We are a rescue-support company and build our own field equipment. We need a drone with ducted rotors that flies into damaged buildings and can also crawl along the floor, so that a crew outside can look for people by camera.

1. Volume is 20 a year, in small batches. We aim at 3,500 euros each for parts and bought units.
2. Mass ready to fly: 3.0 kg at most.
3. In flight it is at most 660 mm wide and 560 mm long. Crawling, it passes an opening 450 mm wide and 350 mm high, with at least 30 mm under the belly.
4. It changes between flying and crawling by itself on a level floor, within 15 s.
5. One battery gives 3 minutes of hover, or 45 minutes of crawling.
6. It crawls at 0.1 m/s or more and climbs a 15 degree ramp.
7. It uses our fleet's battery: six cells, 22.2 V, 3000 mAh, 104 x 70 x 33 mm, 495 g. A crew changes it with one hand tool.
8. It carries our 19 mm camera (14 g, two M2 holes 12 mm apart at the back) and no other payload. The camera must look 80 degrees to each side, 50 up and 20 down.
9. The rotors are guarded all round their edge against walls and hands.
10. It lands on a hard floor at 0.3 m/s without damage, and works in dry dust and grit.
11. A kill switch or a lost radio link stops the rotors and all drives. Pulling one plug cuts the whole supply.

Our workshop has lathes, mills, sheet metal and welding equipment, and an electronics bench. Regular suppliers do casting, moulding, 3D printing in metal and plastic, laser cutting, gears, circuit boards, springs and coating.

---

**What the limits leave**

At about 3.5 kg with cables the machine weighs 34 N, or 17 N a side. Each motor can pull at most 22 N, more than these ducted rotors will give, so the rotor mounts are sized for that. The battery alone takes a sixth of the 3.0 kg allowed, so any piece that can do two jobs should.

**Guards that become wheels**

The obvious layout is a quadcopter with fixed guards and a small crawler underneath. An 8 inch (203 mm) propeller with 10 mm of tip gap and a thin guard needs about 226 mm. Two side by side fill the 450 mm opening, so the hull has to sit over or under the discs, in their air. The crawler is then extra mass.

Instead, each pair of guards folds down 90 degrees and stands on edge as wheels. The rims I need for safety then carry the machine. Folded, it is 409 mm wide over the propeller studs.

A 10 inch propeller would make it about 604 mm long, which is too much. A 9 inch one fits with 7 mm to spare but makes every rim 11% longer. A 7 inch one raises the ideal hover power by a seventh. I take 8 inch.

Four bare wheels would leave a V between each pair, where a brick edge can lodge. A track closes it, at about 0.1 kg a side.

**One servo for two wheels**

The rotor motors fill the hubs, so the wheels are driven at their rims. Each rim has 186 teeth of module 1.25. A 15-tooth pinion, shifted by 0.3, sits between the two wheels at 126 mm from each and drives both. One servo a side in place of two serves both mass and price.

The ratio is 12.4, so a 130 rpm servo turns the wheels at 10.5 rpm. With 18 links of 42 mm to a turn, that is 0.13 m/s. A 15 degree ramp asks 34 x sin 15 / 2 = 4.4 N a side. At 120 mm radius and 12.4 to 1 that is 0.04 N m, against 0.4 N m rated.

At stall, 1.2 N m on the pinion's 9.4 mm radius gives 128 N. If one wheel took all of it, the nylon tooth would see 128 / (9 x 1.25 x 0.48) = 24 MPa, about half its strength.

Horns on the links lie in pockets in both edges of the rim. They take the drive and keep the track on, so it needs no tensioner. It has 3.5 mm of slack, and 15 mm would be needed to lift it out.

**A still axle inside a turning wheel**

The motor must not turn with the wheel, or its cable would need slip rings. A hollow aluminium spigot stands on the carrier. Two sealed 30 x 37 x 4 mm bearings carry the wheel on it, the motor stands on top, and the cable runs down inside. A window in the spigot passes the motor's plug, so a motor is changed without soldering. Thrust goes from motor to spigot to carrier and never through the wheel.

**Folding, and holding the fold**

A servo at the hinge would have to hold 17 N x 83 mm = 1.4 N m for as long as the machine crawls. A self-locking screw actuator holds it without current.

The tracks meet the floor after about 70 degrees of fold. Lifting then takes 17 N x 129 mm, plus sideways scrubbing at a friction of 0.5 over 156 mm: 3.5 N m in all. The rod's lever there is 81 mm, so it pulls 43 N, against 100 N rated.

The actuator is 172 mm long when closed, but the folded rod eye stands only 75 mm outside its own side plate. So each actuator crosses the hull and is anchored on the far plate, and the two pass with their axes 42 mm apart. The rod moves 98 mm of its 100 mm stroke.

In flight, thrust presses a heel on each hinge foot against its bracket. Two motors at 22 N and 65 mm give 2.9 N m; on an 11 mm lever that is 130 N a foot, over about 170 mm2. So flight doesn't depend on the screw.

**A hull built round the battery**

The battery's 70 mm width, its guides, the door screws and the plates make the hull 91 mm wide. The side plates are 1.2 mm aluminium 7075-T6. Nylon walls of equal bending stiffness would be about 4.2 mm thick and a quarter heavier. Eight 80 mm standoffs tie opposite hinge brackets together, so the covers carry no hinge load.

The crossing actuators keep the middle, which puts the battery in the tail and the power board in the nose. A forked skid gives the narrow belly a wide stance at the rear.

**Making twenty a year**

That is 80 wheels and 1,200 links, too few to repay moulds under the price aim. Wheels, links, carriers, brackets, trays, covers and gimbal pieces are sintered in PA12, which allows hollow carriers and channelled spokes. Sintering doesn't hold bearing fits, so wheel seats are bored and pivots reamed afterwards. Carriers need holes to let the powder out.

Plates and retainers are laser-cut. Spigots, spacers and drive flanges are turned; the spigots and flanges are then milled. The pinion is hobbed from aluminium 7075.

Motors, propellers, servos, actuators, bearings, flight electronics, gimbal motors and the warning label are bought.

**Power, cables and stopping**

The battery feeds a four-in-one speed controller on the middle bulkhead through one plug; pulling it cuts everything. The motor cables are tied to lugs on the bulkhead, which keeps their pull off the solder pads.

The receiver has its own lead to the power board. Both 12 V converters, which feed servos, actuators and gimbal, run only while that lead is high.

**Building and servicing it**

The left plate lies down first. Bulkhead, trays and standoffs are located on it by pegs, tenons and hexagon seats, and the right plate closes the stack. Then come skid, brace and actuators.

Wheels, spigots and motors are built as hubs on the bench. Each hub slides on the carrier into mesh, is set on a 0.15 mm shim and screwed down. The track is pinned link by link and closed with a clipped pin. Track units, covers, roof and battery follow.

**Check against the brief**

1. Price: not costed. Sintering without moulds, one servo a side and bought actuators serve it. Quotes for 20 sets have to be added up against the 3,500 euros before release.
2. Mass: missed. I estimate 3.34 kg plus 0.13 kg of cables. The geared rims are the first place to save, but all four weigh about 0.4 kg and 0.47 kg must go, so carriers and hull must get lighter too.
3. Size: met. Flying level, it is 588 x 502 mm, of 660 x 560 allowed. Crawling, it is 409 mm wide and 344 mm high with the camera looking fully up, for an opening of 450 x 350, with 33 mm under the belly, where 30 are asked.
4. Change: met by calculation, 98 mm at 8 mm/s = 12.3 s, within the 15 s.
5. Hover: to be tested. An estimated 44 A from 85% of 3 Ah gives 3.5 minutes. Crawling: met by calculation. With both servos at 2 A, and gimbal, boards and losses added, about 65 W gives 52 minutes against 45.
6. Speed: met, 0.13 m/s without load. Slowing it to the 0.1 m/s asked would take about (1 - 0.10 / 0.13) x 1.2 = 0.28 N m at the servo, and the ramp takes 0.04. Ramp: torque met; the hard nylon treads need a friction of 0.27, to be tested.
7. Battery: met, two screws and one 2 mm key.
8. Camera: angles met, 90 degrees each side, 60 up, 25 down, for 80, 50 and 20. On a plain 4 mm gimbal base the lens would stand at track height in flight, and the tracks would block the side view beyond about 20 degrees of pan. So the base is a hollow post 44 mm high. It puts the lens 233 + 40 - 252 = 21 mm above the tracks, and a level view clears them both in flight and crawling. Looking down to the side still meets the tracks, beyond about 4 degrees in flight and 16 crawling, so the machine must turn to look there. Only 350 - 344 = 6 mm is left for a higher post, so the buyer must say before release whether turning will do.
9. Guard: met round the edge. Each rim is 25 mm wide, and the blade tips turn about 4 mm inside its upper edge. The discs are open above and below. The brief asks for no more, and grilles fine enough for fingers would cost lift that is already short. But a hand can reach the blades there, so a yellow label on the rear deck warns to keep hands off until the rotors stand still. Whether a label is enough there is still to be asked of the buyer.
10. Landing: not met, by calculation. At level the rod's lever is only 26 mm, so 100 N holds 2.6 N m, about 4.6 times a unit's weight. Stopping from 0.3 m/s then needs 1.3 mm of give at constant force, and the belly is bare. A springy foot averages half that force, 2.3 times the weight, and needs 0.3 x 0.3 / (2 x 9.81 x (2.3 - 1)) = 0.0035 m. So belly and skid need soft feet 7 mm high, and must themselves rise 4 mm, as only 33 - 30 = 3 mm of clearance is spare. That moves the plates, bulkhead, covers and flow sensor too, and as the belly carries most of the weight, each foot's stiffness has to be worked out for its share. A harder drop can push the rods in. Dust: to be tested. Wheel bearings are sealed; rotor motors and gear mesh are open.
11. Stopping: the single plug is met. Kill switch and lost link are to be tested; the rotors stop through the flight controller.

Two more weak spots remain. Net lift is estimated at 50 N, only 1.5 times the weight. The usual margin against a fall is about 2, so stronger motors and propellers must give 2 x 34 = 68 N; they may cost mass and hover time. The battery in the tail puts the centre of mass about 15 mm aft, so the rear rotors carry (126 + 15) / 252 = 56%. Of the 68 N they must give 38 N, or 19 N each. A motor now draws 23 A for 50 / 4 = 12.5 N, so that takes about 23 x (19 / 12.5)^1.5 = 43 A; the speed controller's 45 A and the mounts' 22 N must be checked against it.

**Next**

The model below doesn't have these changes yet.

1. Lift and point 10: draw and test them. They hold up release.
2. Point 2: lighten carriers and hull, then add up the mass again with all changes. If it stays over 3.0 kg, the buyer must be asked before release.
3. Points 5, 6 and 11: test them on the changed machine. They hold up release too.
4. Points 1, 8 and 9: add up the quotes, and ask the buyer about turning to look down sideways and about the label. These hold up release as well.

design.py (build123d, millimetres) builds the pieces and their assembly, and ends with product, the parts list, where each made piece names the folder of its shop programs. Its other words: bodies: what moves as one, the first standing still; joins: how the copies of a body hold; joints: a tree, each at 0 in the pose drawn; flexible: thin and springy; stops: copies that meet at the end of a range; loops: pins that close a linkage; couples: gears, screws, belts and cables; cables: drawn only; order: each copy with the way it comes from, and how far; show: about six seconds of the product at work; yearly: how many are made in a year; spec: the ratings, loads, sizes and flows of such a product; drives: what moves each axis; tools: tool points with their payload; balances: it walks, flies, swims or balances. Part 1 of 3:

FILE: design.py
"""Air-ground rescue robot: a quadcopter whose rotor ducts are the wheels of two folding tracks."""
import math
from collections import defaultdict

from build123d import *


# ---- Hull: the nose points to -y, the belly stands on z = 0
HULL_W, HULL_L, HULL_H = 91, 294, 165
BELLY_L, CHIN_Z, HULL_R = 90, 56, 5
PLATE, COVER, EDGE_BREAK = 1.21, 1.6, 0.3
OUTER, END = HULL_W / 2, HULL_L / 2
INNER, DECK = OUTER - PLATE, HULL_H - COVER
CHIN_ANGLE = math.degrees(math.atan2(CHIN_Z, END - BELLY_L / 2))
STEP_Y, ROOF_Z, ROOF_WALL = 69, 200, 2
ROOF_SLOPE, AFT_DECK_Z, ROOF_IN, ROOF_PLAY = (70, 105), 168, OUTER - ROOF_WALL, 0.1
NOTCH_AT, NOTCH_L, NOTCH_DEEP, BAR_WALL = 47, 50, 11.5, 2  # measured along the chin, and square to it
SKID_TIP = (114, 176)
LABEL, LABEL_Y = (60, 24, 0.2, 2), 122  # the warning on the aft deck
WINDOW_R, TENON_PLAY, PEG_D, PEG_Z = 1.7, 0.1, 3.2, (20, 96)
PEG_HOLE, PEG_SLOT = 3.5, 4.5  # the upper peg locates the bulkhead; the lower one, in a slot, only keeps it from turning
BAY_WINDOWS = [[(45, 55), (62, 55), (45, 82)], [(50, 85), (69, 53), (88, 85)], [(75, 54), (113, 54), (94, 86)],
               [(101, 85), (120, 53), (139, 85)], [(128, 54), (142, 60), (142, 79)]]
TOP_WINDOWS = [[(4, 112), (43, 112), (43, 128), (27, 151), (4, 121)], [(58, 125), (58, 154), (35, 154)]]
CROWN_WINDOW = [(0, 127), (21, 154), (-21, 154)]
SLOT_W, SLOT_Z = 16.4, (6, 108)
EYE_WINDOW = (17, 26)

# ---- Screws
M2_CLEAR, M3_CLEAR, M3_COARSE = 2.4, 3.4, 3.6  # ISO 273; the painted plates take the coarse hole
INSERT_D, INSERT_L, INSERT_HOLE, BOSS_D = 4, 4, 6.5, 8
BOSS_L = 7.5
TRAY_SCREWS = [(45, 87), (46, 49), (141, 87), (123, 50)]  # (y, z), the same fore and aft
COVER_SCREW, BULKHEAD_SCREW_Z, BRACE_SCREW_DEEP = (134, 130), 120, 16
ROOF_SCREW_Y, ROOF_SCREW_Z = 8, 193
DECK_SCREW = (25, 141.5)
BELLY_SCREW, BELLY_PAD = (25, 5.5), 3.6

# ---- Bays
TRAY_Z, TRAY_Y, TRAY_NOSE = 54, (33, 133), 37.5
PACK_W, PACK_L, PACK_H, PACK_Y, PACK_PLAY, HEADROOM = 70, 104, 33, 37, 1, 2.5
BAY_W, BAY_TOP, BAY_LEAD_IN, BAY_RAMP = PACK_W + 2 * PACK_PLAY, TRAY_Z + PACK_H + HEADROOM, 0.7, 4
TAB_W, TAB_T, TAB_GLUED, TAB_OUT, TAB_EYE = 20, 0.5, 36, 20, 12  # the pack's pull tab
DOOR_OUT, DOOR_Z, DOOR_SCREW = 18, (52, 92), (40, 71)
PAD_W, PAD_H, PAD_T, PAD_SQUEEZE = 30, 24, 3, 0.9  # a foam pad at each end of the pack
PAD_Z, PAD_FITTED = TRAY_Z + PACK_H / 2, PAD_T - PAD_SQUEEZE
LEAD_X, LEAD_Z = -26, 64
BOARD_W, BOARD_L, BOARD_T, BOARD_Y, BOARD_Z = 70, 100, 1.6, -83, 59
BOARD_HOLES = (62, 92)
SOCKETS = {"supply": (0, 43), "left servo": (19, 44), "right servo": (-19, 44), "left rod": (-31, 28), "right rod": (31, 28),
           "controller": (0, 30), "gimbal": (31, 14), "stop": (-31, 14)}
STACK = 30.5  # standard hole square of flight boards
ESC_Y, ESC_Z, STACK_Y, STACK_GAP, MODULE_T = 7, 140, 35, 8, 1.6
DAMPER_D, DAMPER_PLATE, DAMPER_STUD, DAMPER_TAP, DAMPER_BUSH = 8, 0.8, 4.5, 3.5, (4.4, 4)  # M3 rubber mounts under the flight controller
CAN_D, CAN_L, CAN_PITCH, CAN_X, CAN_Y, CAN_Z = 12.5, 20, 5, 18, 7.5, 94  # the speed controller's two bulk capacitors
CAN_SEAT, CAN_VENT, CAN_SADDLE = CAN_D + 0.4, 10, 10
FLOW_Y, RECEIVER_Y = -28, 62
LOOM_D, MAIN_LEAD_D = 5, 5.7
LOOM_TIES = {"front": ((30, -8, 131), (-7, 10, 4)), "rear": ((33, 16, 143), (-2, -3, 0))}  # where the left looms are tied, and their heading there
TIE_W, TIE_T, TIE_HEAD = 2.5, 1, (5, 4.7, 3.6)
TIE_LUG_X, TIE_LUG_W, TIE_LUG_T, TIE_SEAT = 38.5, 9, 4, 14
MOTOR_PLUG_SIZE, MAIN_PLUG_SIZE = (30, 8, 14), (30, 21, 10)  # MR60 and XT90, mated
MAIN_POLES, MAIN_LOOP = 11, 18  # the XT90's pitch, and the radius of the pack's leads behind the tail
MAIN_LEAD_X, SADDLE_Z, SADDLE_MOUTH, WEB = 5, (40, 48), 4.6, 3  # the main leads snap into a saddle on the bulkhead's web
SADDLE_Y = WEB / 2 + MAIN_LEAD_D / 2 + 0.2
GRIP_AT, GRIP_MID, GRIP_PITCH, GRIP_HOLE, GRIP_FLATS = 40, -14, 28, 11.1, 10  # the main leads' two strain relief bushings in the rear chin
GRIP_HEAD, GRIP_HEAD_T, GRIP_TAIL, GRIP_PANEL, GRIP_CORD = 14.1, 6, 9, 2.4, 6

# ---- Fold hinge and push rod
FOLD_X, FOLD_Z, FOLD_RANGE, DROOP = 103, 156, 90, 4
BRACKET_Y, BRACKET_W, BRACKET_Z, BRACKET_PROUD = 100, 58, 106, 2
STANDOFF_L, STANDOFF_FLATS, STANDOFF_THREAD, STANDOFF_SEAT = 80, 5, 10, 2
BRACKET_FLANGE, BRACKET_HOLES, BRACKET_HOLES_Z = INNER - STANDOFF_L / 2, 68, (104, 157)
CHEEK, CHEEK_R, STRUT_FOOT = 6, 6.5, (28, 112, 121)  # the strut's width, underside and top at the hull
HEEL_L, HEEL_T = 13, 6
PIN_D, PIN_HOLE, PIN_PLAY, LEAD_IN = 4, 4, 0.05, 0.4
CLIP_D, CLIP_OUTSIDE, CLIP_T, GROOVE_W, PIN_END, END_PLAY = 3.2, 7, 0.6, 0.7, 1.3, 0.3  # DIN 6799
BUSH_OD, BUSH_L, BUSH_FLANGE, BUSH_T, FOOT_PLAY = 5.5, 6, 9.5, 0.75, 0.5
FOOT_W, FOOT_R = BRACKET_W - 2 * (CHEEK + BUSH_T + FOOT_PLAY), 7
ROD_Y, FORK_W, FORK_R = 21, 22, 5.5
ANCHOR_X, ANCHOR_Z, ANCHOR_H, ANCHOR_T = 50, 42, 34, 5
ANCHOR_HOLES, ANCHOR_EAR = (36, 26), 3
ROD_CLOSED, STROKE, TUBE_END = 172, 100, 165
TUBE, GEARBOX, GEARBOX_AT = (16, 12), (20, 15), (13, 60)
ROD_D, ROD_EYE, REAR_EYE, EYE_PLAY = 9, 6.1, 7.8, 0.4

# ---- Track unit: origin on the fold axis, x outward, z up when it is level
PITCH, TURN_LINKS, SPAN_LINKS = 42, 18, 6  # links to a turn of the wheel, and from wheel to wheel
LINKS = TURN_LINKS + 2 * SPAN_LINKS
WHEEL_X, WHEEL_Y, TRACK_Z = 65, SPAN_LINKS * PITCH / 2, 83
HINGE_R = PITCH / 2 / math.sin(math.pi / TURN_LINKS)
LINK_ANGLE, LINK_RANGE = 360 // TURN_LINKS, (-30, 25)  # a hinge's bend on the wheel, and how far it may be bent either way
SEAT_R, SEAT_Z, SEAT_T, BEAM_Z = 28, 51, 7, 32
ARM_UNDER, ARM_TOP, ARM_FLARE = [(25, 13), (60, 33)], (35, 46), 150
SEAT_CONE = (12, 31)  # radius and height at which the cone under a seat ends
CARRIER_WALL, FORK_WALL, FORK_FLOOR, KNEE_END = 2, 3, 30, 108
POWDER_D, POWDER_HOLES = 5, (31, 10)
LUG_X, LUG_Z, FORK_BLEND = 84, 17, 5
LINK_W, LINK_T, FRAME_L, FRAME_BAR, RAIL = 26, 5, 34.5, 2.5, 3.2
SLAT_Z, SLAT_W, LIP_W, LIP_H = 3.5, 2.4, 1.5, 0.8
KNUCKLE_R, KNUCKLE_GAP, BARREL_NECK, FORK_NECK = 3.3, 0.3, 5.5, 8
BARREL_W = LINK_W - 2 * (RAIL + KNUCKLE_GAP)
HORN_DEEP, HORN_TIP, HORN_LEAD_IN, RELIEF_DEEP = 8, 2.3, (3, 1.5), 2.5  # depths are under the pin; the lead-in is twice as deep as wide
TRACK_PIN, TRACK_PIN_TIGHT, TRACK_PIN_FREE = 2, 1.95, 2.05
MASTER_HEAD, MASTER_CLIP = (3.5, 0.8), (1.5, 4, 0.4)  # the pin that closes a track, and its DIN 6799 clip's groove, outside and thickness
MODULE, WHEEL_TEETH, PINION_TEETH, PINION_SHIFT, GEAR_W = 1.25, 186, 15, 0.3, 11
WHEEL_BACKLASH, PINION_BACKLASH = 0.1, 0.05
MESH_SET, MESH_IN = 0.5, 3  # a hub slides MESH_IN into mesh, and MESH_SET either way to set it
RIM_IN, RIM_OUT, RIM_W = 111, 117.3, 25
POCKETS, POCKET_FLOOR, POCKET_W, POCKET_FLARE, POCKET_R = 2 * TURN_LINKS, 112.2, 6.4, 15, 1.5  # the horns take every other pocket
POCKET_Z = BARREL_W / 2 - 0.2
HUB_D, HUB_H, HUB_WALL = 75, 28, 2
SPOKES, SPOKE_ANGLE, SPOKE_WALL, HUB_BLEND, RIM_BLEND = 5, 36, 1.6, 2, 2.5
SPOKE_ROOT, SPOKE_TIP = (13, 7, 24), (11, 22, 32)  # width, underside and top over the hub's face
WHEEL_STANCE = (90, 45, 0)  # on edge and across the corner, as it stands in the powder bed

# ---- Hub
BEARING_ID, BEARING_OD, BEARING_W, LAND, RING_SHOULDER = 30, 37, 4, 5.5, 32  # 6706
LAND_BORE, SEAT_PRESS = 35.4, 0.09
HUB_GAP = 1
HUB_Z = SEAT_Z + HUB_GAP
SPIGOT_FLANGE, SPIGOT_FLANGE_T, SPIGOT_BORE, SPIGOT_TOP, SPIGOT_PCD = 45, 4, 27, 5, 38
BEARING_STACK, NIP = 2 * BEARING_W + LAND, 0.3  # the spigot ends NIP short, so that the retainer clamps the inner rings
SPIGOT_H = SPIGOT_FLANGE_T + HUB_GAP + BEARING_STACK - NIP
SPIGOT_Z, SPIGOT_GRIP = SEAT_Z - SPIGOT_FLANGE_T, 4
RETAINER_T = 1.52
MOTOR_D, MOTOR_H, MOTOR_BASE, MOTOR_FOOT, MOTOR_PCD, STUD_D, STUD_L = 34, 20.5, 29.2, 3.5, 19, 5, 14  # 2806.5 outrunner, 4 x M3 on 19
MOTOR_Z = HUB_Z + BEARING_STACK + RETAINER_T
SHAFT_ROOM, LEAD_HOLE, LEAD_R, SLEEVE_D, SLEEVE_L = 7, 6.8, 9.5, 7, 8
PLUG_WINDOW, PLUG_WINDOW_X, PLUG_WINDOW_R, LEAD_SLIT = (17, 8.4), 3.5, 2.1, LOOM_D + 0.2  # the motor's plug passes it, and the loom a slit to its seat
PROP_D, PROP_HUB, PROP_T, BLADES = 203, 14, 7, 3
BLADE = [(4, 8, 28, 3), (25, 15, 26, 2), (50, 20, 18, 1.7), (80, 15, 11.5, 1.3), (PROP_D / 2 - 0.5, 5, 9, 0.9)]  # radius, chord, angle, thickness

# ---- Track drive
SERVO_L, SERVO_W, SERVO_UP, SERVO_DOWN, SERVO_AXIS = 40.4, 20, 10, 17, 10.1  # standard low-profile servo
SERVO_EARS, SERVO_EAR_T, SERVO_HOLES, SERVO_COLLAR, SERVO_Z = 54.5, 2.5, (10, 49.5), 1.6, 46
SERVO_MID = SERVO_AXIS - SERVO_L / 2
SERVO_FLOAT, SERVO_EAR_HOLE, SERVO_LEAD = 0.4, 4.2, 4  # the servo floats until the pinion has centred it
SPLINE_TEETH, SPLINE_D, SPLINE_ROOT, SPLINE_H = 25, 5.9, 5.4, 3.8  # 25T servo spline
SPLINE_TOP = SERVO_Z + SERVO_UP + SERVO_COLLAR + SPLINE_H
FLANGE_D, FLANGE_T, FLANGE_CUP, FLANGE_CUP_DEEP, FLANGE_BOSS, FLANGE_H = 56, 10, 43.5, 8, 24, 17
FLANGE_PCD, FLANGE_HOLE_ANGLES, FLANGE_SLOT, FLANGE_ACCESS = 49, (40, 140, 220, 320), SERVO_W + 2 * SERVO_FLOAT + 0.4, 6.5
REGISTER_D, REGISTER_T, REGISTER_H = FLANGE_CUP - 0.2, 2, 2.5
PINION_ID, PINION_OD, PINION_BEARING_W, FLANGE_BORE = 10, 19, 5, 16.5  # 6800
FLANGE_SEAT, JOURNAL_D, NECK_GAP = PINION_OD - 0.01, PINION_ID - 0.02, 0.5  # the seat is M7; the journal slides, as the spline sets its height
SOCKET_DEEP, SOCKET_MOUTH, PINION_W, PINION_NECK, PINION_SCREW_L, PINION_CBORE = 3.4, 6.4, 9, 12.5, 20, 6
PINION_Z = SPLINE_TOP - SOCKET_DEEP
PINION_L, PINION_JOURNAL = TRACK_Z + PINION_W / 2 - PINION_Z, SEAT_Z + FLANGE_H + NECK_GAP - PINION_Z
PINION_SEAT = PINION_SCREW_L - 1

# ---- Camera gimbal
GIMBAL_Y, GIMBAL_BASE, GIMBAL_BASE_T, GIMBAL_HOLES = -40, 44, 4, 35
GIMBAL_SEAT = 44  # the pan motor's height over the roof, which lifts the lens above the tracks in flight
GIMBAL_D, GIMBAL_H, GIMBAL_FOOT, GIMBAL_PCD = 24, 10, 3.5, 14
YOKE_T, POST_T, CRADLE_T, TILT_UP = 2.5, 3, 4, 19
CAMERA, CAMERA_L, LENS_D, LENS_OUT, CAMERA_HOLES = 19, 18, 18, 36, 12  # 19 mm micro camera
PAN_Z = ROOF_Z + GIMBAL_SEAT + GIMBAL_H
CRADLE_X = CAMERA / 2 + 0.2 + CRADLE_T
PAN_RANGE, TILT_RANGE, OVERRUN = (-90, 90), (-60, 25), 2  # stop lugs stand OVERRUN beyond each end
LUG_W, PAN_LUG_R, PAN_LUG_DROP, TILT_LUG_R, TILT_LUG_ANGLE = 3, (14, 19), 4, (12.6, 15.6), 105

UP = (Align.CENTER, Align.CENTER, Align.MIN)
DOWN = (Align.CENTER, Align.CENTER, Align.MAX)
SIDES = (1, -1)


# ================================================================ Helpers
def polar(radius, degrees):
    return radius * math.cos(math.radians(degrees)), radius * math.sin(math.radians(degrees))


def corners(width, length):
    return [(i * width / 2, j * length / 2) for i in SIDES for j in SIDES]


def facing(point, way):
    """A place whose z axis points along way."""
    return Plane(origin=point, z_dir=way).location


def across(y):
    """The x-z plane at y; it extrudes toward -y."""
    return Plane.XZ.offset(-y)


def on_chin(along, deep):
    """(y, z) of a point given along the rear chin and square to it."""
    c, s = polar(1, CHIN_ANGLE)
    return BELLY_L / 2 + along * c - deep * s, along * s + deep * c


def outline(points):
    """A face inside the points, whichever way round they run."""
    area = sum(a[0] * b[1] - a[1] * b[0] for a, b in zip(points, points[1:] + points[:1]))
    return Face(Wire.make_polygon(points if area > 0 else points[::-1]))


def rounded(points, radius):
    face = outline(points)
    return face.fillet_2d(radius, face.vertices())


def span(x, y, z):
    """A box between the given bounds."""
    return Solid.make_box(*(abs(b - a) for a, b in (x, y, z)), Plane((min(x), min(y), min(z))))


def bore(point, way, d, deep):
    """A cylinder that runs from point along way."""
    return Solid.make_cylinder(d / 2, deep, Plane(origin=point, z_dir=way))


def pin_hole(point, way, d, deep):
    """A bore with a lead-in at each end."""
    with BuildPart() as hole:
        with BuildSketch(Plane.XZ):
            add(outline([(0, 0), (d / 2 + LEAD_IN, 0), (d / 2, LEAD_IN), (d / 2, deep - LEAD_IN), (d / 2 + LEAD_IN, deep), (0, deep)]))
        revolve(axis=Axis.Z)
    return facing(point, way) * hole.part


def tenon(face, s):
    """A (y, z) face that stands through the left (s = 1) or right side plate, with a lead-in."""
    with BuildPart() as part:
        with BuildSketch(Plane.YZ.offset(s * INNER)):
            add(face)
        extrude(amount=s * PLATE)
        chamfer(part.faces().sort_by(Axis.X)[-1 if s > 0 else 0].edges(), LEAD_IN)
    return part.part


def bay_mouth(y, deep):
    """The funnel that leads the pack into its bay: BAY_LEAD_IN wider all round at y, and to size deep further in."""
    with BuildPart() as mouth:
        for at, more in ((y, BAY_LEAD_IN), (y - deep, 0)):
            with BuildSketch(across(at)), Locations((0, (TRAY_Z + BAY_TOP) / 2)):
                Rectangle(BAY_W + 2 * more, BAY_TOP - TRAY_Z + 2 * more)
        loft()
    return mouth.part


def grip_plane(deep, side=0):
    """Parallel to the rear chin and facing out, between the main leads or on one of them."""
    return Plane((GRIP_MID + side * GRIP_PITCH / 2, *on_chin(GRIP_AT, deep)), (1, 0, 0), (0, *polar(1, CHIN_ANGLE - 90)))


def tie_plane(s, end):
    """On the axis of a left (s = 1) or right loom where it is tied: x outboard and level, y along the loom."""
    point, heading = (Vector(s * x, y, z) for x, y, z in LOOM_TIES[end])
    level = heading.cross(Vector(0, 0, 1))
    return Plane(point, level * math.copysign(1, s * level.X), level.cross(heading))


def hull_outline(inset=0):
    """The hull's side view, as (y, z)."""
    shift = inset * math.tan(math.radians(CHIN_ANGLE / 2))
    rise = inset * math.tan(math.radians(45 - CHIN_ANGLE / 2))
    half = [(BELLY_L / 2 - shift, inset), (END - inset, CHIN_Z + rise), (END - inset, HULL_H - inset)]
    return rounded(half + [(-y, z) for y, z in half[::-1]], HULL_R - inset)


def notch_outline(play=0, out=0):
    a, b = NOTCH_AT - NOTCH_L / 2 + play, NOTCH_AT + NOTCH_L / 2 - play
    return [on_chin(a, COVER - out), on_chin(b, COVER - out), on_chin(b, NOTCH_DEEP), on_chin(a, NOTCH_DEEP)]


def flipped(points):
    return [(-u, v) for u, v in points]


BRACE_SCREW = on_chin(NOTCH_AT, BRACE_SCREW_DEEP)
BRACKET_SCREWS = [(BRACKET_Y + s * BRACKET_HOLES / 2, z) for s in SIDES for z in BRACKET_HOLES_Z]
ANCHOR_SCREWS = [(-ROD_Y + y, ANCHOR_Z + z) for y, z in corners(*ANCHOR_HOLES)]  # on the left plate; the first two reach the bulkhead
EAR_SCREW = (2 * BRACKET_Y - COVER_SCREW[0], COVER_SCREW[1])
PLATE_HOLES = [(s * y, z) for s in SIDES for y, z in [*TRAY_SCREWS, *BRACKET_SCREWS, COVER_SCREW, EAR_SCREW, BRACE_SCREW]]
PLATE_HOLES += ANCHOR_SCREWS + [(0, BULKHEAD_SCREW_Z)]


# ================================================================ Hull
def plate_profile():
    """The side plate's outline, windows and slots."""
    with BuildSketch() as profile:
        add(hull_outline(COVER))
        for s in SIDES:
            notch = notch_outline(out=5)
            add(rounded(notch if s > 0 else flipped(notch), WINDOW_R), mode=Mode.SUBTRACT)
            with Locations((s * BRACKET_Y, BRACKET_Z - 0.2)):
                RectangleRounded(BRACKET_W + 0.4, HULL_H, WINDOW_R, align=(Align.CENTER, Align.MIN), mode=Mode.SUBTRACT)
        for window in BAY_WINDOWS + TOP_WINDOWS:
            add([rounded(window, WINDOW_R), rounded(flipped(window), WINDOW_R)], mode=Mode.SUBTRACT)
        add(rounded(CROWN_WINDOW, WINDOW_R), mode=Mode.SUBTRACT)
        with Locations((ROD_Y, sum(SLOT_Z) / 2)):
            RectangleRounded(SLOT_W, SLOT_Z[1] - SLOT_Z[0], 3, mode=Mode.SUBTRACT)
        with Locations((-ROD_Y, ANCHOR_Z)):
            RectangleRounded(*EYE_WINDOW, WINDOW_R, mode=Mode.SUBTRACT)
        with Locations((0, PEG_Z[0])):
            SlotOverall(PEG_SLOT, PEG_HOLE, rotation=90, mode=Mode.SUBTRACT)
    return profile.face()


def make_side_plate():
    """One piece serves both sides."""
    with BuildPart() as plate:
        extrude(plate_profile(), PLATE, (0, 0, 1))
        chamfer(plate.faces().filter_by(Axis.Z).edges(), EDGE_BREAK)
        with Locations((0, PEG_Z[1])):
            Hole(PEG_HOLE / 2)
        with Locations(*PLATE_HOLES):
            Hole(M3_COARSE / 2)
    return plate.part


def make_bulkhead():
    """Stands between the two actuators and carries the speed controller and the top cover"""
    top, post, head = ROOF_Z - ROOF_WALL - 0.5, 8, ROOF_IN - ROOF_PLAY
    side_holes = [(s * INNER, s * y, z) for s in SIDES for y, z in ANCHOR_SCREWS[:2]] + [(s * INNER, 0, BULKHEAD_SCREW_Z) for s in SIDES]
    side_holes += [(s * head, t * ROOF_SCREW_Y, ROOF_SCREW_Z) for s in SIDES for t in SIDES]
    with BuildPart() as bulkhead:
        with BuildSketch(Plane.XZ):
            half = [(INNER, BELLY_PAD), (INNER, DECK - 3), (head, DECK - 1), (head, top)]
            add(outline(half + flipped(half)[::-1]))
            for low, high in ((12, SADDLE_Z[0]), (SADDLE_Z[1], 116), (164, 189)):
                with Locations((0, (low + high) / 2)):
                    RectangleRounded(2 * (INNER - post), high - low, 6, mode=Mode.SUBTRACT)
            with Locations((0, ESC_Z)):
                RectangleRounded(20, 32, 5, mode=Mode.SUBTRACT)
                with GridLocations(56, 0, 2, 1):
                    RectangleRounded(14, 32, 5, mode=Mode.SUBTRACT)
        extrude(amount=WEB / 2, both=True)
        for s in SIDES:
            add(span((s * INNER, s * (INNER - 2)), (-4, 4), (BELLY_PAD, BULKHEAD_SCREW_Z)))
            add(span((s * head, s * (head - BOSS_L)), (-ROOF_SCREW_Y, ROOF_SCREW_Y), (ROOF_SCREW_Z - 3, ROOF_SCREW_Z + 3)))
            add(span((s * BELLY_SCREW[0] - 4, s * BELLY_SCREW[0] + 4), (-BELLY_SCREW[1] - 4, BELLY_SCREW[1] + 4), (BELLY_PAD, BELLY_PAD + BOSS_L)))
            add([tenon(Face(Wire.make_circle(PEG_D / 2, Plane((0, z, 0)))), s) for z in PEG_Z])
        add([bore(p, (-p[0], 0, 0), BOSS_D, BOSS_L) for p in side_holes])
        for s in SIDES:  # the top cover's lead-in
            with BuildSketch(Plane.XZ):
                add(outline([(s * head, ROOF_SCREW_Z + 3), (s * head, top + 1), (s * (head - 1.5), top + 1)]))
            extrude(amount=2 * ROOF_SCREW_Y, both=True, mode=Mode.SUBTRACT)
        with BuildSketch(Plane.XY.offset(SADDLE_Z[0])):  # holds the main leads clear of the left actuator
            RectangleRounded(4 * MAIN_LEAD_X, SADDLE_Y + MAIN_LEAD_D / 2, 0.5, align=(Align.CENTER, Align.MIN))
            with Locations(*[(s * MAIN_LEAD_X, SADDLE_Y) for s in SIDES]):
                Circle(MAIN_LEAD_D / 2 + 0.1, mode=Mode.SUBTRACT)
                Rectangle(SADDLE_MOUTH, MAIN_LEAD_D, align=(Align.CENTER, Align.MIN), mode=Mode.SUBTRACT)
        extrude(amount=SADDLE_Z[1] - SADDLE_Z[0])
        for x in (CAN_X, -CAN_X):  # a saddle for each capacitor, open under its vent
            add(span((x - 4, x + 4), (-WEB / 2, WEB / 2), (CAN_Z - COVER, BULKHEAD_SCREW_Z)))
            with BuildSketch(Plane((x, CAN_Y, CAN_Z - COVER))):
                Circle(CAN_SEAT / 2 + COVER)
                Rectangle(2 * CAN_SEAT, CAN_SEAT, align=(Align.CENTER, Align.MAX), mode=Mode.INTERSECT)
                Circle(CAN_VENT / 2, mode=Mode.SUBTRACT)
            extrude(amount=COVER + CAN_SADDLE)
            add(bore((x, CAN_Y, CAN_Z), (0, 0, 1), CAN_SEAT, CAN_L + 2), mode=Mode.SUBTRACT)
        for s, end in [(s, end) for s in SIDES for end in LOOM_TIES]:  # each loom is tied to a lug, which keeps its pull off the speed controller's pads
            seat = tie_plane(s, end).offset(-LOOM_D / 2)
            root = seat.to_local_coords(Vector(s * TIE_LUG_X, 0, seat.origin.Z))
            with BuildSketch(seat):
                SlotCenterPoint((root.X / 2, root.Y / 2), (0, 0), TIE_LUG_W)
                Circle(TIE_SEAT / 2)
                with GridLocations(LOOM_D + TIE_T + 1, 0, 2, 1):
                    Rectangle(TIE_T + 1, TIE_W + 1, mode=Mode.SUBTRACT)
            extrude(amount=-TIE_LUG_T)
        add([bore((x, ESC_Y, ESC_Z + z), (0, -1, 0), BOSS_D, ESC_Y + WEB / 2) for x, z in corners(STACK, STACK)])
        add([bore(p, (-p[0], 0, 0), INSERT_D, INSERT_HOLE) for p in side_holes], mode=Mode.SUBTRACT)
        add([bore((x, ESC_Y, ESC_Z + z), (0, -1, 0), INSERT_D, INSERT_HOLE) for x, z in corners(STACK, STACK)], mode=Mode.SUBTRACT)
        add([bore((s * BELLY_SCREW[0], t * BELLY_SCREW[1], BELLY_PAD), (0, 0, 1), INSERT_D, INSERT_HOLE) for s in SIDES for t in SIDES], mode=Mode.SUBTRACT)
    return bulkhead.part


def tray_frame():
    """Floor and corner tabs that the two trays share, drawn for the rear bay. The tabs' tenons fill the plates' end windows."""
    with BuildPart() as tray:
        with BuildSketch(Plane.XY.offset(TRAY_Z)):
            half = [(TRAY_NOSE, TRAY_Y[0]), (TRAY_NOSE, 43), (INNER, 43), (INNER, TRAY_Y[1])]
            add(outline(half + flipped(half)[::-1]))
            with Locations((0, 86)), GridLocations(26, 32, 2, 2):
                RectangleRounded(21, 27, 4, mode=Mode.SUBTRACT)
        extrude(amount=-2)
        for s in SIDES:
            with BuildSketch(Plane.YZ.offset(s * INNER)):
                add(outline([(43, 49), (50, 49), (64, TRAY_Z - 1), (47, 87), (43, 87)]))
                add(outline([(123, 50), (TRAY_Y[1], TRAY_Z - 2), (144, 59), (144, 87), (140, 87), (124, TRAY_Z)]))
            extrude(amount=-s * COVER)
            add([bore((s * INNER, y, z), (-s, 0, 0), BOSS_D, BOSS_L) for y, z in TRAY_SCREWS])
            add([tenon(Face(rounded(BAY_WINDOWS[k], WINDOW_R).outer_wire().offset_2d(-TENON_PLAY)), s) for k in (0, -1)])
    return tray.part


def tray_holes():
    return [bore((s * INNER, y, z), (-s, 0, 0), INSERT_D, INSERT_HOLE) for s in SIDES for y, z in TRAY_SCREWS]


def make_battery_tray():
    guide, top, back = BAY_W / 2, BAY_TOP, END - COVER
    with BuildPart() as tray:
        add(tray_frame())
        add(span((-TRAY_NOSE, TRAY_NOSE), (TRAY_Y[0], PACK_Y - PAD_FITTED), (TRAY_Z, TRAY_Z + 8)))
        add(span((-PAD_W / 2, PAD_W / 2), (TRAY_Y[0], PACK_Y - PAD_FITTED), (TRAY_Z, top)))  # the pack's stop, strapped to the first bridge
        add(span((-PAD_W / 2, PAD_W / 2), (TRAY_Y[0], TRAY_SCREWS[0][0]), (top, top + 2)))
        for s in SIDES:
            add(span((s * guide, s * TRAY_NOSE), TRAY_Y, (TRAY_Z, TRAY_Z + 4)))
        add(bay_mouth(TRAY_Y[1], BAY_RAMP), mode=Mode.SUBTRACT)
        for s in SIDES:
            add(span((s * guide, s * INNER), (136, back), (59, top + 2)))  # door post
        for ends in ((TRAY_SCREWS[0][0] - 3, TRAY_SCREWS[0][0] + 3), (TRAY_Y[1], back)):
            add(span((-INNER, INNER), ends, (top, top + 2)))  # bridges over the pack
        add([bay_mouth(back, BAY_RAMP), bay_mouth(TRAY_SCREWS[0][0] + 3, BAY_RAMP) & span((-guide, guide), (0, back), (TRAY_Z, top + 2))], mode=Mode.SUBTRACT)
        add(tray_holes(), mode=Mode.SUBTRACT)
        add([bore((s * DOOR_SCREW[0], END - COVER, DOOR_SCREW[1]), (0, -1, 0), INSERT_D, INSERT_HOLE) for s in SIDES], mode=Mode.SUBTRACT)
    return tray.part


def make_board_tray():
    """Drawn like the battery tray, and turned round into the front bay."""
    holes = [(x, y - BOARD_Y, BOARD_Z) for x, y in corners(*BOARD_HOLES)]
    with BuildPart() as tray:
        add(tray_frame())
        add([bore(p, (0, 0, -1), BOSS_D - 1, BOARD_Z - TRAY_Z + 1) for p in holes])
        add([bore(p, (0, 0, -1), INSERT_D, INSERT_HOLE - 0.5) for p in holes], mode=Mode.SUBTRACT)
        add(tray_holes(), mode=Mode.SUBTRACT)
    return tray.part


def make_battery_door():
    back, face = END + DOOR_OUT, PACK_Y + PACK_L + PAD_FITTED
    with BuildPart() as door:
        add(span((-OUTER + 1, OUTER - 1), (END, back), DOOR_Z))
        fillet(door.edges().filter_by(Axis.Y), 2)
        add(span((-OUTER + 1 + COVER, OUTER - 1 - COVER), (END, back - COVER), (DOOR_Z[0] + COVER, DOOR_Z[1] - COVER)), mode=Mode.SUBTRACT)
        add(span((-PAD_W / 2, PAD_W / 2), (face, back), (PAD_Z - PAD_H / 2, PAD_Z + PAD_H / 2)))  # presses the pack home
        add(span((-PAD_W / 2 + COVER, PAD_W / 2 - COVER), (face + COVER, back), (PAD_Z - PAD_H / 2 + COVER, PAD_Z + PAD_H / 2 - COVER)), mode=Mode.SUBTRACT)
        for s in SIDES:
            x, z = s * DOOR_SCREW[0], DOOR_SCREW[1]
            add(bore((x, END, z), (0, 1, 0), BOSS_D + 0.6, DOOR_OUT))
            add([bore((x, END, z), (0, 1, 0), M3_CLEAR, DOOR_OUT), bore((x, END + 2.4, z), (0, 1, 0), 6.4, DOOR_OUT)], mode=Mode.SUBTRACT)
        with BuildSketch(across(back)), Locations((LEAD_X, LEAD_Z + 3)):
            RectangleRounded(MAIN_PLUG_SIZE[2] + 6, MAIN_PLUG_SIZE[1] + 3, 3)  # the pack's plugs pass through
        extrude(amount=COVER, mode=Mode.SUBTRACT)
    return door.part


def make_battery_pad():
    with BuildPart() as pad:
        with BuildSketch():
            RectangleRounded(PAD_W, PAD_H, 2)
        extrude(amount=PAD_T)
    return pad.part


def make_pull_tab():
    """Glued on the pack, it stands out of the hatch when the door is off"""
    with BuildPart() as tab:
        with BuildSketch():
            with Locations((0, (TAB_OUT - TAB_GLUED) / 2)):
                RectangleRounded(TAB_W, TAB_GLUED + TAB_OUT, 5)
            with Locations((0, TAB_OUT - TAB_W / 2)):
                Circle(TAB_EYE / 2, mode=Mode.SUBTRACT)
        extrude(amount=TAB_T)
    return tab.part


def end_cover(s, top):
    """Belly, chin and end wall of the nose (s = -1) or tail (s = 1), up to top."""
    y, z = s * COVER_SCREW[0], COVER_SCREW[1]
    lug = STANDOFF_L / 2
    with BuildPart() as cover:
        with BuildSketch(Plane.YZ):
            add(hull_outline())
        extrude(amount=OUTER, both=True)
        fillet(cover.faces().filter_by(Axis.X).edges(), 1)
        add(extrude(Plane.YZ * hull_outline(COVER), HULL_W, both=True, mode=Mode.PRIVATE), mode=Mode.SUBTRACT)
        add(span((-HULL_W, HULL_W), (s * 0.1, s * HULL_L), (-1, top)), mode=Mode.INTERSECT)
        add(span((-HULL_W, HULL_W), (0, s * (STEP_Y - ROOF_WALL)), (CHIN_Z, ROOF_Z)), mode=Mode.SUBTRACT)
        for t in SIDES:
            add(span((t * lug, t * (lug - BOSS_L)), (y - s * BOSS_D / 2, s * (END - 1)), (z - BOSS_D / 2, z + BOSS_D / 2)))
            add(bore((t * lug, y, z), (-t, 0, 0), INSERT_D, INSERT_HOLE), mode=Mode.SUBTRACT)
            add(span((t * BELLY_SCREW[0] - 6, t * BELLY_SCREW[0] + 6), (s * 0.1, s * 11), (1, BELLY_PAD)))
            with Locations(facing((t * BELLY_SCREW[0], s * BELLY_SCREW[1], 0), (0, 0, -1))):
                CounterSinkHole(M3_CLEAR / 2, 3.45, BELLY_PAD, 90)
    return cover.part


def make_nose_cover():
    with BuildPart() as nose:
        add(end_cover(-1, HULL_H + 1))
        with BuildSketch(across(-STEP_Y + ROOF_WALL)):
            with Locations((0, DECK)):
                Rectangle(HULL_W, ROOF_Z - DECK, align=(Align.CENTER, Align.MIN))
            fillet(vertices().group_by(Axis.Y)[-1], 2.5)
        extrude(amount=ROOF_WALL)  # front of the step
        add(bore((0, FLOW_Y, 0), (0, 0, 1), 10, COVER), mode=Mode.SUBTRACT)  # the flow sensor looks down here
    return nose.part


def make_tail_cover():
    with BuildPart() as tail:
        add(end_cover(1, HULL_H - HULL_R))
        add(span((-OUTER + 1, OUTER - 1), (END - COVER, END), (HULL_H - HULL_R, DECK)))
        for s in SIDES:
            x, y = s * DECK_SCREW[0], DECK_SCREW[1]
            add(span((x - 4, x + 4), (y - 4, END - 1), (DECK - BOSS_L, DECK)))
            add(bore((x, y, DECK), (0, 0, -1), INSERT_D, INSERT_HOLE), mode=Mode.SUBTRACT)
            add(bore((s * DOOR_SCREW[0], END, DOOR_SCREW[1]), (0, -1, 0), M3_CLEAR, COVER), mode=Mode.SUBTRACT)
        with BuildSketch(across(END)):
            with Locations((0, TRAY_Z)):
                Rectangle(BAY_W, BAY_TOP - TRAY_Z, align=(Align.CENTER, Align.MIN))  # battery hatch, its sill level with the tray's floor
            with Locations((0, 128)), GridLocations(0, 9, 1, 4):
                SlotOverall(50, 4)  # cooling air leaves here
        extrude(amount=10, mode=Mode.SUBTRACT)
        add(bay_mouth(END, BAY_LEAD_IN), mode=Mode.SUBTRACT)
        with BuildSketch(grip_plane(0)):
            RectangleRounded(GRIP_PITCH + GRIP_HEAD + 2, MAIN_PLUG_SIZE[1] + 3, 6)  # the main leads stand clear in it, and their plug passes through
        extrude(amount=3, both=True, mode=Mode.SUBTRACT)
    return tail.part


def make_top_cover():
    front, wall = -STEP_Y + ROOF_WALL, ROOF_WALL
    bosses = [(x, y + GIMBAL_Y) for x, y in corners(GIMBAL_HOLES, GIMBAL_HOLES)] + [(x, y + STACK_Y) for x, y in corners(STACK, STACK)]
    with BuildPart() as cover:
        with BuildSketch(Plane.YZ):
            add(outline([(front, DECK), (END, DECK), (END, AFT_DECK_Z), (ROOF_SLOPE[1], AFT_DECK_Z), (ROOF_SLOPE[0], ROOF_Z), (front, ROOF_Z)]))
        extrude(amount=OUTER, both=True)
        fillet(cover.faces().filter_by(Axis.X).edges().filter_by(lambda e: e.bounding_box().min.Z > DECK + 1), 2.5)
        with BuildSketch(Plane.YZ):
            add(outline([(front, DECK), (END - wall, DECK), (END - wall, AFT_DECK_Z - COVER), (ROOF_SLOPE[1] - 0.7, AFT_DECK_Z - COVER),
                         (ROOF_SLOPE[0] - 0.6, ROOF_Z - COVER), (front, ROOF_Z - COVER)]))
        extrude(amount=ROOF_IN, both=True, mode=Mode.SUBTRACT)
        add([bore((x, y, ROOF_Z), (0, 0, -1), BOSS_D, BOSS_L) for x, y in bosses])
        add([bore((x, y, ROOF_Z), (0, 0, -1), INSERT_D, INSERT_HOLE) for x, y in bosses], mode=Mode.SUBTRACT)
        for s in SIDES:
            add(bore((s * DECK_SCREW[0], DECK_SCREW[1], DECK), (0, 0, 1), BOSS_D, AFT_DECK_Z - DECK - 1))
            add(bore((s * DECK_SCREW[0], DECK_SCREW[1], DECK), (0, 0, 1), M3_CLEAR, 10), mode=Mode.SUBTRACT)
            add(bore((-OUTER, s * ROOF_SCREW_Y, ROOF_SCREW_Z), (1, 0, 0), M3_CLEAR, HULL_W), mode=Mode.SUBTRACT)
        with BuildSketch(Plane.XY.offset(ROOF_Z)), Locations((-31, STACK_Y), (31, STACK_Y)):
            SlotOverall(34, 10, rotation=90)  # leads to the boards on the roof
        extrude(amount=-wall, mode=Mode.SUBTRACT)
    return cover.part


def chin_bar():
    """A channel that lies in the chin notches of both plates, drawn for the rear chin."""
    a, b = NOTCH_AT - NOTCH_L / 2 + 2.2, NOTCH_AT + NOTCH_L / 2 - 2.2
    with BuildPart() as bar:
        with BuildSketch(Plane.YZ):
            add(rounded(notch_outline(0.2), WINDOW_R + 0.1))
        extrude(amount=OUTER, both=True)
        with BuildSketch(Plane.YZ):
            add(outline([on_chin(a, 0), on_chin(b, 0), on_chin(b, NOTCH_DEEP - BAR_WALL), on_chin(a, NOTCH_DEEP - BAR_WALL)]))
        extrude(amount=INNER - BAR_WALL, both=True, mode=Mode.SUBTRACT)
        for s in SIDES:
            with BuildSketch(Plane.YZ.offset(s * INNER)):
                add(outline([on_chin(NOTCH_AT + u, v) for u, v in ((-8, NOTCH_DEEP - 1), (8, NOTCH_DEEP - 1), (4, BRACE_SCREW_DEEP), (-4, BRACE_SCREW_DEEP))]))
                with Locations(BRACE_SCREW):
                    Circle(BOSS_D / 2)
            extrude(amount=-s * BOSS_L)
            with BuildSketch(Plane((0, *BRACE_SCREW), (1, 0, 0), (0, *polar(1, CHIN_ANGLE + 180)))):  # the lug's lead-in between the plates
                add(outline([(s * INNER, BOSS_D / 2 - 1.2), (s * INNER, BOSS_D / 2), (s * (INNER - 1), BOSS_D / 2)]))
            extrude(amount=BOSS_D, both=True, mode=Mode.SUBTRACT)
            add(bore((s * INNER, *BRACE_SCREW), (-s, 0, 0), INSERT_D, INSERT_HOLE), mode=Mode.SUBTRACT)
    return bar.part


def make_chin_brace():
    with BuildPart() as brace:
        add(chin_bar())
    return brace.part


def make_tail_skid():
    """Two pointed prongs on a chin bar."""
    a, b = NOTCH_AT - 8, NOTCH_AT + NOTCH_L / 2 - 2
    root = [(OUTER, *on_chin(u, v)) for u, v in ((a, COVER), (b, COVER), (b, NOTCH_DEEP), (a, NOTCH_DEEP))]
    x, y = SKID_TIP
    tip = [(x, y - 4, 0), (x, y + 2, 0), (x, y + 2, 3), (x, y - 4, 3)]  # left blunt against knocks
    between = lambda f, k: Vector(root[k]) * (1 - f) + Vector(tip[k]) * f
    with BuildPart() as prong:
        add(Solid.make_loft([Wire.make_polygon(root), Wire.make_polygon(tip)], ruled=True))
        middle = lambda f: (between(f, 2) + between(f, 3)) / 2
        add(bore(middle(0.12), middle(0.55) - middle(0.12), 5, (middle(0.55) - middle(0.12)).length), mode=Mode.SUBTRACT)  # flute
    with BuildPart() as skid:
        add(chin_bar())
        add([prong.part, prong.part.mirror(Plane.YZ)])
        with BuildSketch(grip_plane(NOTCH_DEEP)):  # a window for the main plug, with a slit to each strain relief bushing's cut-out
            with GridLocations(GRIP_PITCH, 0, 2, 1):
                Circle(GRIP_HOLE / 2)
            Rectangle(HULL_W, GRIP_FLATS, mode=Mode.INTERSECT)
            Rectangle(GRIP_PITCH, GRIP_CORD)
            RectangleRounded(MAIN_PLUG_SIZE[2] + 1.5, MAIN_PLUG_SIZE[1] + 1.5, 1)
        extrude(amount=BAR_WALL, mode=Mode.SUBTRACT)
    return skid.part


def make_hinge_bracket():
    """Stands out through its notch in the side plate; the flange lies inside."""
    half, face, back = BRACKET_W / 2, OUTER + BRACKET_PROUD, STANDOFF_L / 2
    knee, low = FOLD_X - 9, FOLD_Z - CHEEK_R
    screws = [(y - BRACKET_Y, z) for y, z in BRACKET_SCREWS] + [(s * (COVER_SCREW[0] - BRACKET_Y), COVER_SCREW[1]) for s in SIDES]

    def strut(rib, floor):
        with BuildPart() as part:
            with BuildSketch(Plane.XZ):
                add(outline([(face - 1, STRUT_FOOT[1] + floor), (knee, low - 5 + floor), (knee, low + 4 + floor), (face - 1, STRUT_FOOT[2] + floor)]))
            extrude(amount=half + 1, both=True)
            with BuildSketch():
                add(outline([(face - 2, rib - STRUT_FOOT[0] / 2), (knee + 1, rib - half), (knee + 1, half - rib), (face - 2, STRUT_FOOT[0] / 2 - rib)]))
            extrude(amount=HULL_H, mode=Mode.INTERSECT)
        return part.part

    with BuildPart() as bracket:
        add(strut(0, 0))
        add(strut(CHEEK - 1.5, 2), mode=Mode.SUBTRACT)  # a channel
        with BuildSketch(Plane.YZ.offset(back)):
            with Locations(*screws):
                Circle(BOSS_D / 2)
            with Locations(*[(math.copysign(half, y), z) for y, z in screws]):
                Rectangle(BRACKET_HOLES - BRACKET_W, BOSS_D)
        extrude(amount=BRACKET_FLANGE)
        with BuildSketch(Plane.YZ.offset(back)), Locations((0, BRACKET_Z)):
            RectangleRounded(BRACKET_W, FOLD_Z + CHEEK_R - BRACKET_Z, WINDOW_R, align=(Align.CENTER, Align.MIN))
        extrude(amount=face - back)
        for s in SIDES:
            with BuildSketch(across(s * half)):
                add(outline([(face - 2, low - 6), (face, low - 6), (face, low), (knee - 8, low), (knee, low - 5), (FOLD_X + 3, low + 1),
                             (FOLD_X, FOLD_Z + CHEEK_R), (face - 2, FOLD_Z + CHEEK_R)]))
                fillet(vertices().sort_by_distance((face, low, 0))[0], 4)
                with Locations((FOLD_X, FOLD_Z)):
                    Circle(CHEEK_R)
            extrude(amount=s * CHEEK)
        add(span((FOLD_X - HEEL_L - 4, knee), (-half + 1, half - 1), (low - 3.5, FOLD_Z - HEEL_T / 2)))  # flight stop
        with BuildSketch(Plane.YZ.offset(back)), Locations((0, STRUT_FOOT[2])):
            RectangleRounded(BRACKET_W - 2 * CHEEK, 38, 4, align=(Align.CENTER, Align.MIN))
        extrude(amount=face - back - 2, mode=Mode.SUBTRACT)
        for y, z in screws[:len(BRACKET_SCREWS)]:  # a hexagon seat holds each standoff on its screw's axis, and against turning
            add(bore((back, y, z), (-1, 0, 0), BOSS_D, STANDOFF_SEAT))
            with BuildSketch(Plane.YZ.offset(back)), Locations((y, z)):
                RegularPolygon(STANDOFF_FLATS / 2 + TENON_PLAY, 6, major_radius=False)
            extrude(amount=-STANDOFF_SEAT, taper=-4, mode=Mode.SUBTRACT)
        add([bore((back, y, z), (1, 0, 0), M3_CLEAR, BRACKET_FLANGE) for y, z in screws], mode=Mode.SUBTRACT)
        add(pin_hole((FOLD_X, -half, FOLD_Z), (0, 1, 0), PIN_HOLE, BRACKET_W), mode=Mode.SUBTRACT)
    return bracket.part


def make_actuator_anchor():
    """Lies on the outside of a side plate, with z outward and the pin along x."""
    height = ANCHOR_X - OUTER
    with BuildPart() as anchor:
        with BuildSketch():
            with GridLocations(0, ANCHOR_HOLES[1], 1, 2):
                SlotCenterToCenter(ANCHOR_HOLES[0], 7)
        extrude(amount=ANCHOR_EAR)
        with BuildSketch():
            RectangleRounded(FORK_W, ANCHOR_H, 2)
        extrude(amount=ANCHOR_T)
        add(bore((-FORK_W / 2, 0, height), (1, 0, 0), 2 * FORK_R, FORK_W))
        split(bisect_by=Plane.XY)
        Box(REAR_EYE + EYE_PLAY, EYE_WINDOW[1] - 2, 30, mode=Mode.SUBTRACT)
        add(pin_hole((-FORK_W / 2, 0, height), (1, 0, 0), PIN_HOLE, FORK_W), mode=Mode.SUBTRACT)
        with GridLocations(*ANCHOR_HOLES, 2, 2):
            Hole(M3_CLEAR / 2)
    return anchor.part


def grooved_pin(grip):
    """A pin along z about its middle, with a clip groove at each end of the grip."""
    with BuildPart() as pin:
        Cylinder((PIN_D - PIN_PLAY) / 2, grip + 2 * (END_PLAY + GROOVE_W + PIN_END))
        chamfer(pin.edges().filter_by(GeomType.CIRCLE), 0.3)
        with Locations(*[(0, 0, s * (grip / 2 + END_PLAY + GROOVE_W / 2)) for s in SIDES]):
            Cylinder(PIN_D, GROOVE_W, mode=Mode.SUBTRACT)
            Cylinder(CLIP_D / 2, GROOVE_W)
    return pin.part


def make_hinge_pin():
    return grooved_pin(BRACKET_W)


def make_eye_pin():
    return grooved_pin(FORK_W)


# ================================================================ Track unit
SERVO_SCREWS = [(WHEEL_X + x, SERVO_MID + y) for x, y in corners(*SERVO_HOLES)]
FLANGE_SCREWS = [polar(FLANGE_PCD / 2, a) for a in FLANGE_HOLE_ANGLES]
SPIGOT_SCREWS = [polar(SPIGOT_PCD / 2, 45 + 90 * k) for k in range(4)]
MOTOR_SCREWS = [polar(MOTOR_PCD / 2, 45 + 90 * k) for k in range(4)]
ACCESS_HOLES = [(s * SERVO_HOLES[0] / 2, SERVO_MID + SERVO_HOLES[1] / 2) for s in SIDES]
LEAD_AT = (-LEAD_R, 0)

def make_carrier():
    """A hollow beam with two hub seats, two hinge feet and the push rod's fork."""
    inner, outer, edge, wall = WHEEL_X - SEAT_R, WHEEL_X + SEAT_R, SEAT_Z - SEAT_T, CARRIER_WALL
    near, far = BRACKET_Y - FOOT_W / 2, BRACKET_Y + FOOT_W / 2
    top, flare = ARM_TOP[1], Vector(WHEEL_X, WHEEL_Y) + Vector(*polar(SEAT_R, ARM_FLARE))
    with BuildPart() as fork:
        with BuildSketch(across(ROD_Y)):
            add(outline([(inner, BEAM_Z), (58, 28), (LUG_X - 2.6, LUG_Z - 4.8), (LUG_X + 3, LUG_Z - 4.6), (outer, LUG_Z + 1), (outer, edge + 1), (inner, edge)]))
            with Locations((LUG_X, LUG_Z)):
                Circle(FORK_R)
        extrude(amount=FORK_W / 2 + FORK_BLEND, both=True)
        with BuildSketch(Plane((inner, ROD_Y, BEAM_Z + 0.2), (0, 1, 0), (outer - inner, 0, edge - BEAM_Z))):  # its flanks blend into the beam
            with GridLocations(2 * FORK_W, 0, 2, 1):
                RectangleRounded(FORK_W, SEAT_Z, FORK_BLEND, align=(Align.CENTER, Align.MAX))
        extrude(amount=outer, both=True, mode=Mode.SUBTRACT)
    with BuildPart() as carrier:
        for s in SIDES:  # the arms, in section
            with BuildSketch(across(s * near)):
                add(outline([polar(FOOT_R - 0.2, -48), *ARM_UNDER, (outer, edge), (outer + 1, edge), (outer + 1, top), ARM_TOP, polar(FOOT_R - 0.2, 135)]))
                Circle(FOOT_R)
                Rectangle(HEEL_L, HEEL_T, align=(Align.MAX, Align.CENTER))
            extrude(amount=-s * WHEEL_Y)
        with BuildSketch(Plane.XZ):  # the beam between them
            add(outline([(inner, BEAM_Z), (outer, edge), (outer + 1, edge), (outer + 1, top), (inner, top)]))
        extrude(amount=near, both=True)
        add(span((inner - 5, outer + 1), (-2 * WHEEL_Y, 2 * WHEEL_Y), (top, SEAT_Z)))
        with BuildSketch(Plane.XY.offset(-FOOT_R - 1)):  # the plan
            with BuildLine():
                Polyline(flare, (FOOT_R + 2, far), (-HEEL_L - 1, far), (-HEEL_L - 1, -far), (FOOT_R + 2, -far), (flare.X, -flare.Y))
                CenterArc((WHEEL_X, -WHEEL_Y), SEAT_R, -ARM_FLARE, ARM_FLARE)
                Line((outer, -WHEEL_Y), (outer, WHEEL_Y))
                CenterArc((WHEEL_X, WHEEL_Y), SEAT_R, 0, ARM_FLARE)
            make_face()
        extrude(amount=2 * SEAT_Z, dir=(0, 0, 1), mode=Mode.INTERSECT)
        with BuildSketch(Plane.XY.offset(top)):  # the hub seats stand proud of the arms
            Rectangle(2 * flare.X, 4 * WHEEL_Y)
            with Locations((WHEEL_X, 0)):
                SlotCenterToCenter(2 * WHEEL_Y, 2 * SEAT_R, rotation=90, mode=Mode.SUBTRACT)
        extrude(amount=SEAT_Z, mode=Mode.SUBTRACT)
        with BuildSketch(Plane.XY.offset(edge)):  # under each seat, a cone that runs into the arm's sloping face
            with Locations((WHEEL_X, 0)):
                Rectangle(2 * WHEEL_X, 4 * WHEEL_Y)
                Rectangle(2 * WHEEL_X, 2 * far, mode=Mode.SUBTRACT)
        ends = extrude(amount=-SEAT_Z, mode=Mode.PRIVATE).solids().sort_by(Axis.Y)
        for s, end in zip((-1, 1), ends):
            foot = Vector(FOOT_R + 2, s * far, 3)
            slope = (Vector(ARM_UNDER[1][0], s * far, ARM_UNDER[1][1] - 2) - foot).cross(Vector(flare.X, s * (flare.Y - 0.5), edge) - foot) * -s
            cone = Solid.make_cone(SEAT_CONE[0], SEAT_R - 0.5, edge - SEAT_CONE[1], Plane((WHEEL_X, s * WHEEL_Y, SEAT_CONE[1])))
            add(end.split(Plane(foot, z_dir=slope)) - cone, mode=Mode.SUBTRACT)
        add(fork.part)
        with BuildSketch(across(ROD_Y)):
            add(outline([(60, LUG_Z - 8), (outer, LUG_Z - 8), (outer, LUG_Z + 8), (60, LUG_Z + 8)]))
        extrude(amount=(ROD_D + EYE_PLAY) / 2, both=True, mode=Mode.SUBTRACT)
        for s in SIDES:
            add(bore((LUG_X, ROD_Y + s * (ROD_EYE + EYE_PLAY) / 2, LUG_Z), (0, s, 0), 8, 3))
        add(pin_hole((LUG_X, ROD_Y - FORK_W / 2, LUG_Z), (0, 1, 0), PIN_HOLE, FORK_W), mode=Mode.SUBTRACT)

        # Hollows, each open to a powder hole in the top
        beam_room = [(inner + wall, BEAM_Z + 2.5), (outer - wall, edge + 1.6), (outer - wall, SEAT_Z - wall), (inner + wall, SEAT_Z - wall)]
        arm_room = [(11, 3), (24, 15), (42, 25), (42, edge), (inner + 0.5, edge), (3, 10)]
        knee_room = [arm_room[2], (59, 35), *beam_room[1:], (inner + wall, arm_room[2][1])]
        fork_room = [beam_room[0], (59, FORK_FLOOR), (outer - wall, FORK_FLOOR), *beam_room[2:]]
        rooms = [(beam_room, -near - wall, near + wall), (fork_room, FLANGE_SCREWS[0][1], ROD_Y + FORK_W / 2 - FORK_WALL)]
        rooms += [(room, *sorted((s * (near + wall), s * end))) for room, end in ((arm_room, far - wall), (knee_room, KNEE_END)) for s in SIDES]
        with BuildPart(mode=Mode.SUBTRACT):
            for room, a, b in rooms:
                with BuildSketch(across(b)):
                    add(outline(room))
                extrude(amount=b - a)
            with BuildSketch(Plane((WHEEL_X, 0, 0))):  # what stays solid: the hub seats, the servo's well, and two webs for the flange's inserts
                with GridLocations(0, 2 * WHEEL_Y, 1, 2):
                    Circle(SEAT_R - wall)
                with Locations((0, SERVO_MID)):
                    RectangleRounded(SERVO_W + 2 * (SERVO_FLOAT + wall), SERVO_HOLES[1] + BOSS_D + 1, wall)
                with GridLocations(0, 2 * FLANGE_SCREWS[0][1], 1, 2):
                    Rectangle(2 * SEAT_R, BOSS_D)
            extrude(amount=SEAT_Z, mode=Mode.SUBTRACT)
        with Locations((WHEEL_X, 0, SEAT_Z)), GridLocations(*POWDER_HOLES, 2, 2):  # under the drive flange
            Cylinder(POWDER_D / 2, wall, align=DOWN, mode=Mode.SUBTRACT)
        for s in SIDES:
            with Locations((WHEEL_X - 12, s * 58, SEAT_Z), (WHEEL_X - 12, s * 86, SEAT_Z)):
                Cylinder(8, wall, align=DOWN, mode=Mode.SUBTRACT)

        for s in SIDES:  # the hub's pocket and screw holes are slots
            with BuildSketch(Plane((WHEEL_X, s * (WHEEL_Y + (MESH_IN - MESH_SET) / 2), SEAT_Z))):
                SlotCenterToCenter(MESH_IN + MESH_SET, SPIGOT_FLANGE + 0.3, rotation=90)
            extrude(amount=-SPIGOT_FLANGE_T, mode=Mode.SUBTRACT)
            for z, d, deep in ((SPIGOT_Z, M3_CLEAR, SPIGOT_GRIP), (SPIGOT_Z - SPIGOT_GRIP, 7.5, SEAT_Z)):
                with BuildSketch(Plane((WHEEL_X, s * WHEEL_Y, z))), Locations(*SPIGOT_SCREWS):
                    SlotCenterToCenter(2 * MESH_SET, d, rotation=90)
                extrude(amount=-deep, mode=Mode.SUBTRACT)
            with BuildSketch(Plane((WHEEL_X, s * WHEEL_Y, SPIGOT_Z))):  # a rib crosses the seat's bore; the motor's plug passes beside it
                Circle(SPIGOT_BORE / 2 - 1)
                Rectangle(wall, SPIGOT_BORE, mode=Mode.SUBTRACT)
            extrude(amount=-SEAT_Z, mode=Mode.SUBTRACT)
            with Locations((WHEEL_X, s * WHEEL_Y, SPIGOT_Z - 2)), PolarLocations(19, 4):
                Cylinder(5.5, SEAT_Z, align=DOWN, mode=Mode.SUBTRACT)  # lightening pockets
            add(pin_hole((0, s * near, 0), (0, s, 0), BUSH_OD, FOOT_W), mode=Mode.SUBTRACT)
        with BuildSketch(Plane((WHEEL_X, 0, SEAT_Z))):  # two arcs centre the drive flange
            Circle(REGISTER_D / 2)
            Circle(REGISTER_D / 2 - REGISTER_T, mode=Mode.SUBTRACT)
            Rectangle(FLANGE_SLOT + 2, FLANGE_D, mode=Mode.SUBTRACT)
        extrude(amount=REGISTER_H)
        chamfer(carrier.edges().filter_by(GeomType.CIRCLE).group_by(Axis.Z)[-1].group_by(SortBy.RADIUS)[-1], LEAD_IN)
        with Locations((WHEEL_X, SERVO_MID, SERVO_Z)):
            Box(SERVO_W + 2 * SERVO_FLOAT, SERVO_L + 2 * SERVO_FLOAT, 2 * SERVO_DOWN + 2, mode=Mode.SUBTRACT)
            Box(SERVO_W + 2 * SERVO_FLOAT, SERVO_EARS + 2 * SERVO_FLOAT, SERVO_UP, align=UP, mode=Mode.SUBTRACT)
        with BuildSketch(Plane((WHEEL_X, SERVO_MID - SERVO_L / 2, SERVO_Z))):  # the way for the servo's lead
            SlotOverall(2 * (SERVO_LEAD + SERVO_FLOAT), SERVO_LEAD + SERVO_FLOAT, rotation=90)
        extrude(amount=-SERVO_DOWN, mode=Mode.SUBTRACT)
        add([bore((x, y, SERVO_Z), (0, 0, -1), INSERT_D, INSERT_L + 1) for x, y in SERVO_SCREWS], mode=Mode.SUBTRACT)
        add([bore((WHEEL_X + x, y, SEAT_Z), (0, 0, -1), INSERT_D, INSERT_HOLE + 0.3) for x, y in FLANGE_SCREWS], mode=Mode.SUBTRACT)
    return carrier.part


def make_spigot():
    """The wheel's fixed axle, h6 for the 6706 bearings, and the motor's seat; the loom passes down inside it"""
    shoulder = SPIGOT_FLANGE_T + HUB_GAP
    with BuildPart() as spigot:
        with BuildSketch(Plane.XZ):
            add(outline([(SPIGOT_BORE / 2, 0), (SPIGOT_FLANGE / 2 - 0.4, 0), (SPIGOT_FLANGE / 2, 0.4), (SPIGOT_FLANGE / 2, SPIGOT_FLANGE_T),
                         (RING_SHOULDER / 2, SPIGOT_FLANGE_T), (RING_SHOULDER / 2, shoulder), (BEARING_ID / 2, shoulder),
                         (BEARING_ID / 2, SPIGOT_H - 0.5), (BEARING_ID / 2 - 0.5, SPIGOT_H), (0, SPIGOT_H),
                         (0, SPIGOT_H - SPIGOT_TOP), (SPIGOT_BORE / 2, SPIGOT_H - SPIGOT_TOP)]))
        revolve(axis=Axis.Z)
        with BuildSketch():
            with Locations((PLUG_WINDOW_X, 0)):
                RectangleRounded(*PLUG_WINDOW, PLUG_WINDOW_R)
            Rectangle(LEAD_R, LEAD_SLIT, align=(Align.MAX, Align.CENTER))
        extrude(amount=SPIGOT_H, mode=Mode.SUBTRACT)
        with Locations(*MOTOR_SCREWS):
            Hole(M3_CLEAR / 2)
        with Locations(LEAD_AT):
            Hole(LEAD_HOLE / 2)
        with Locations(*SPIGOT_SCREWS):
            Hole(3 / 2)  # M3
    return spigot.part
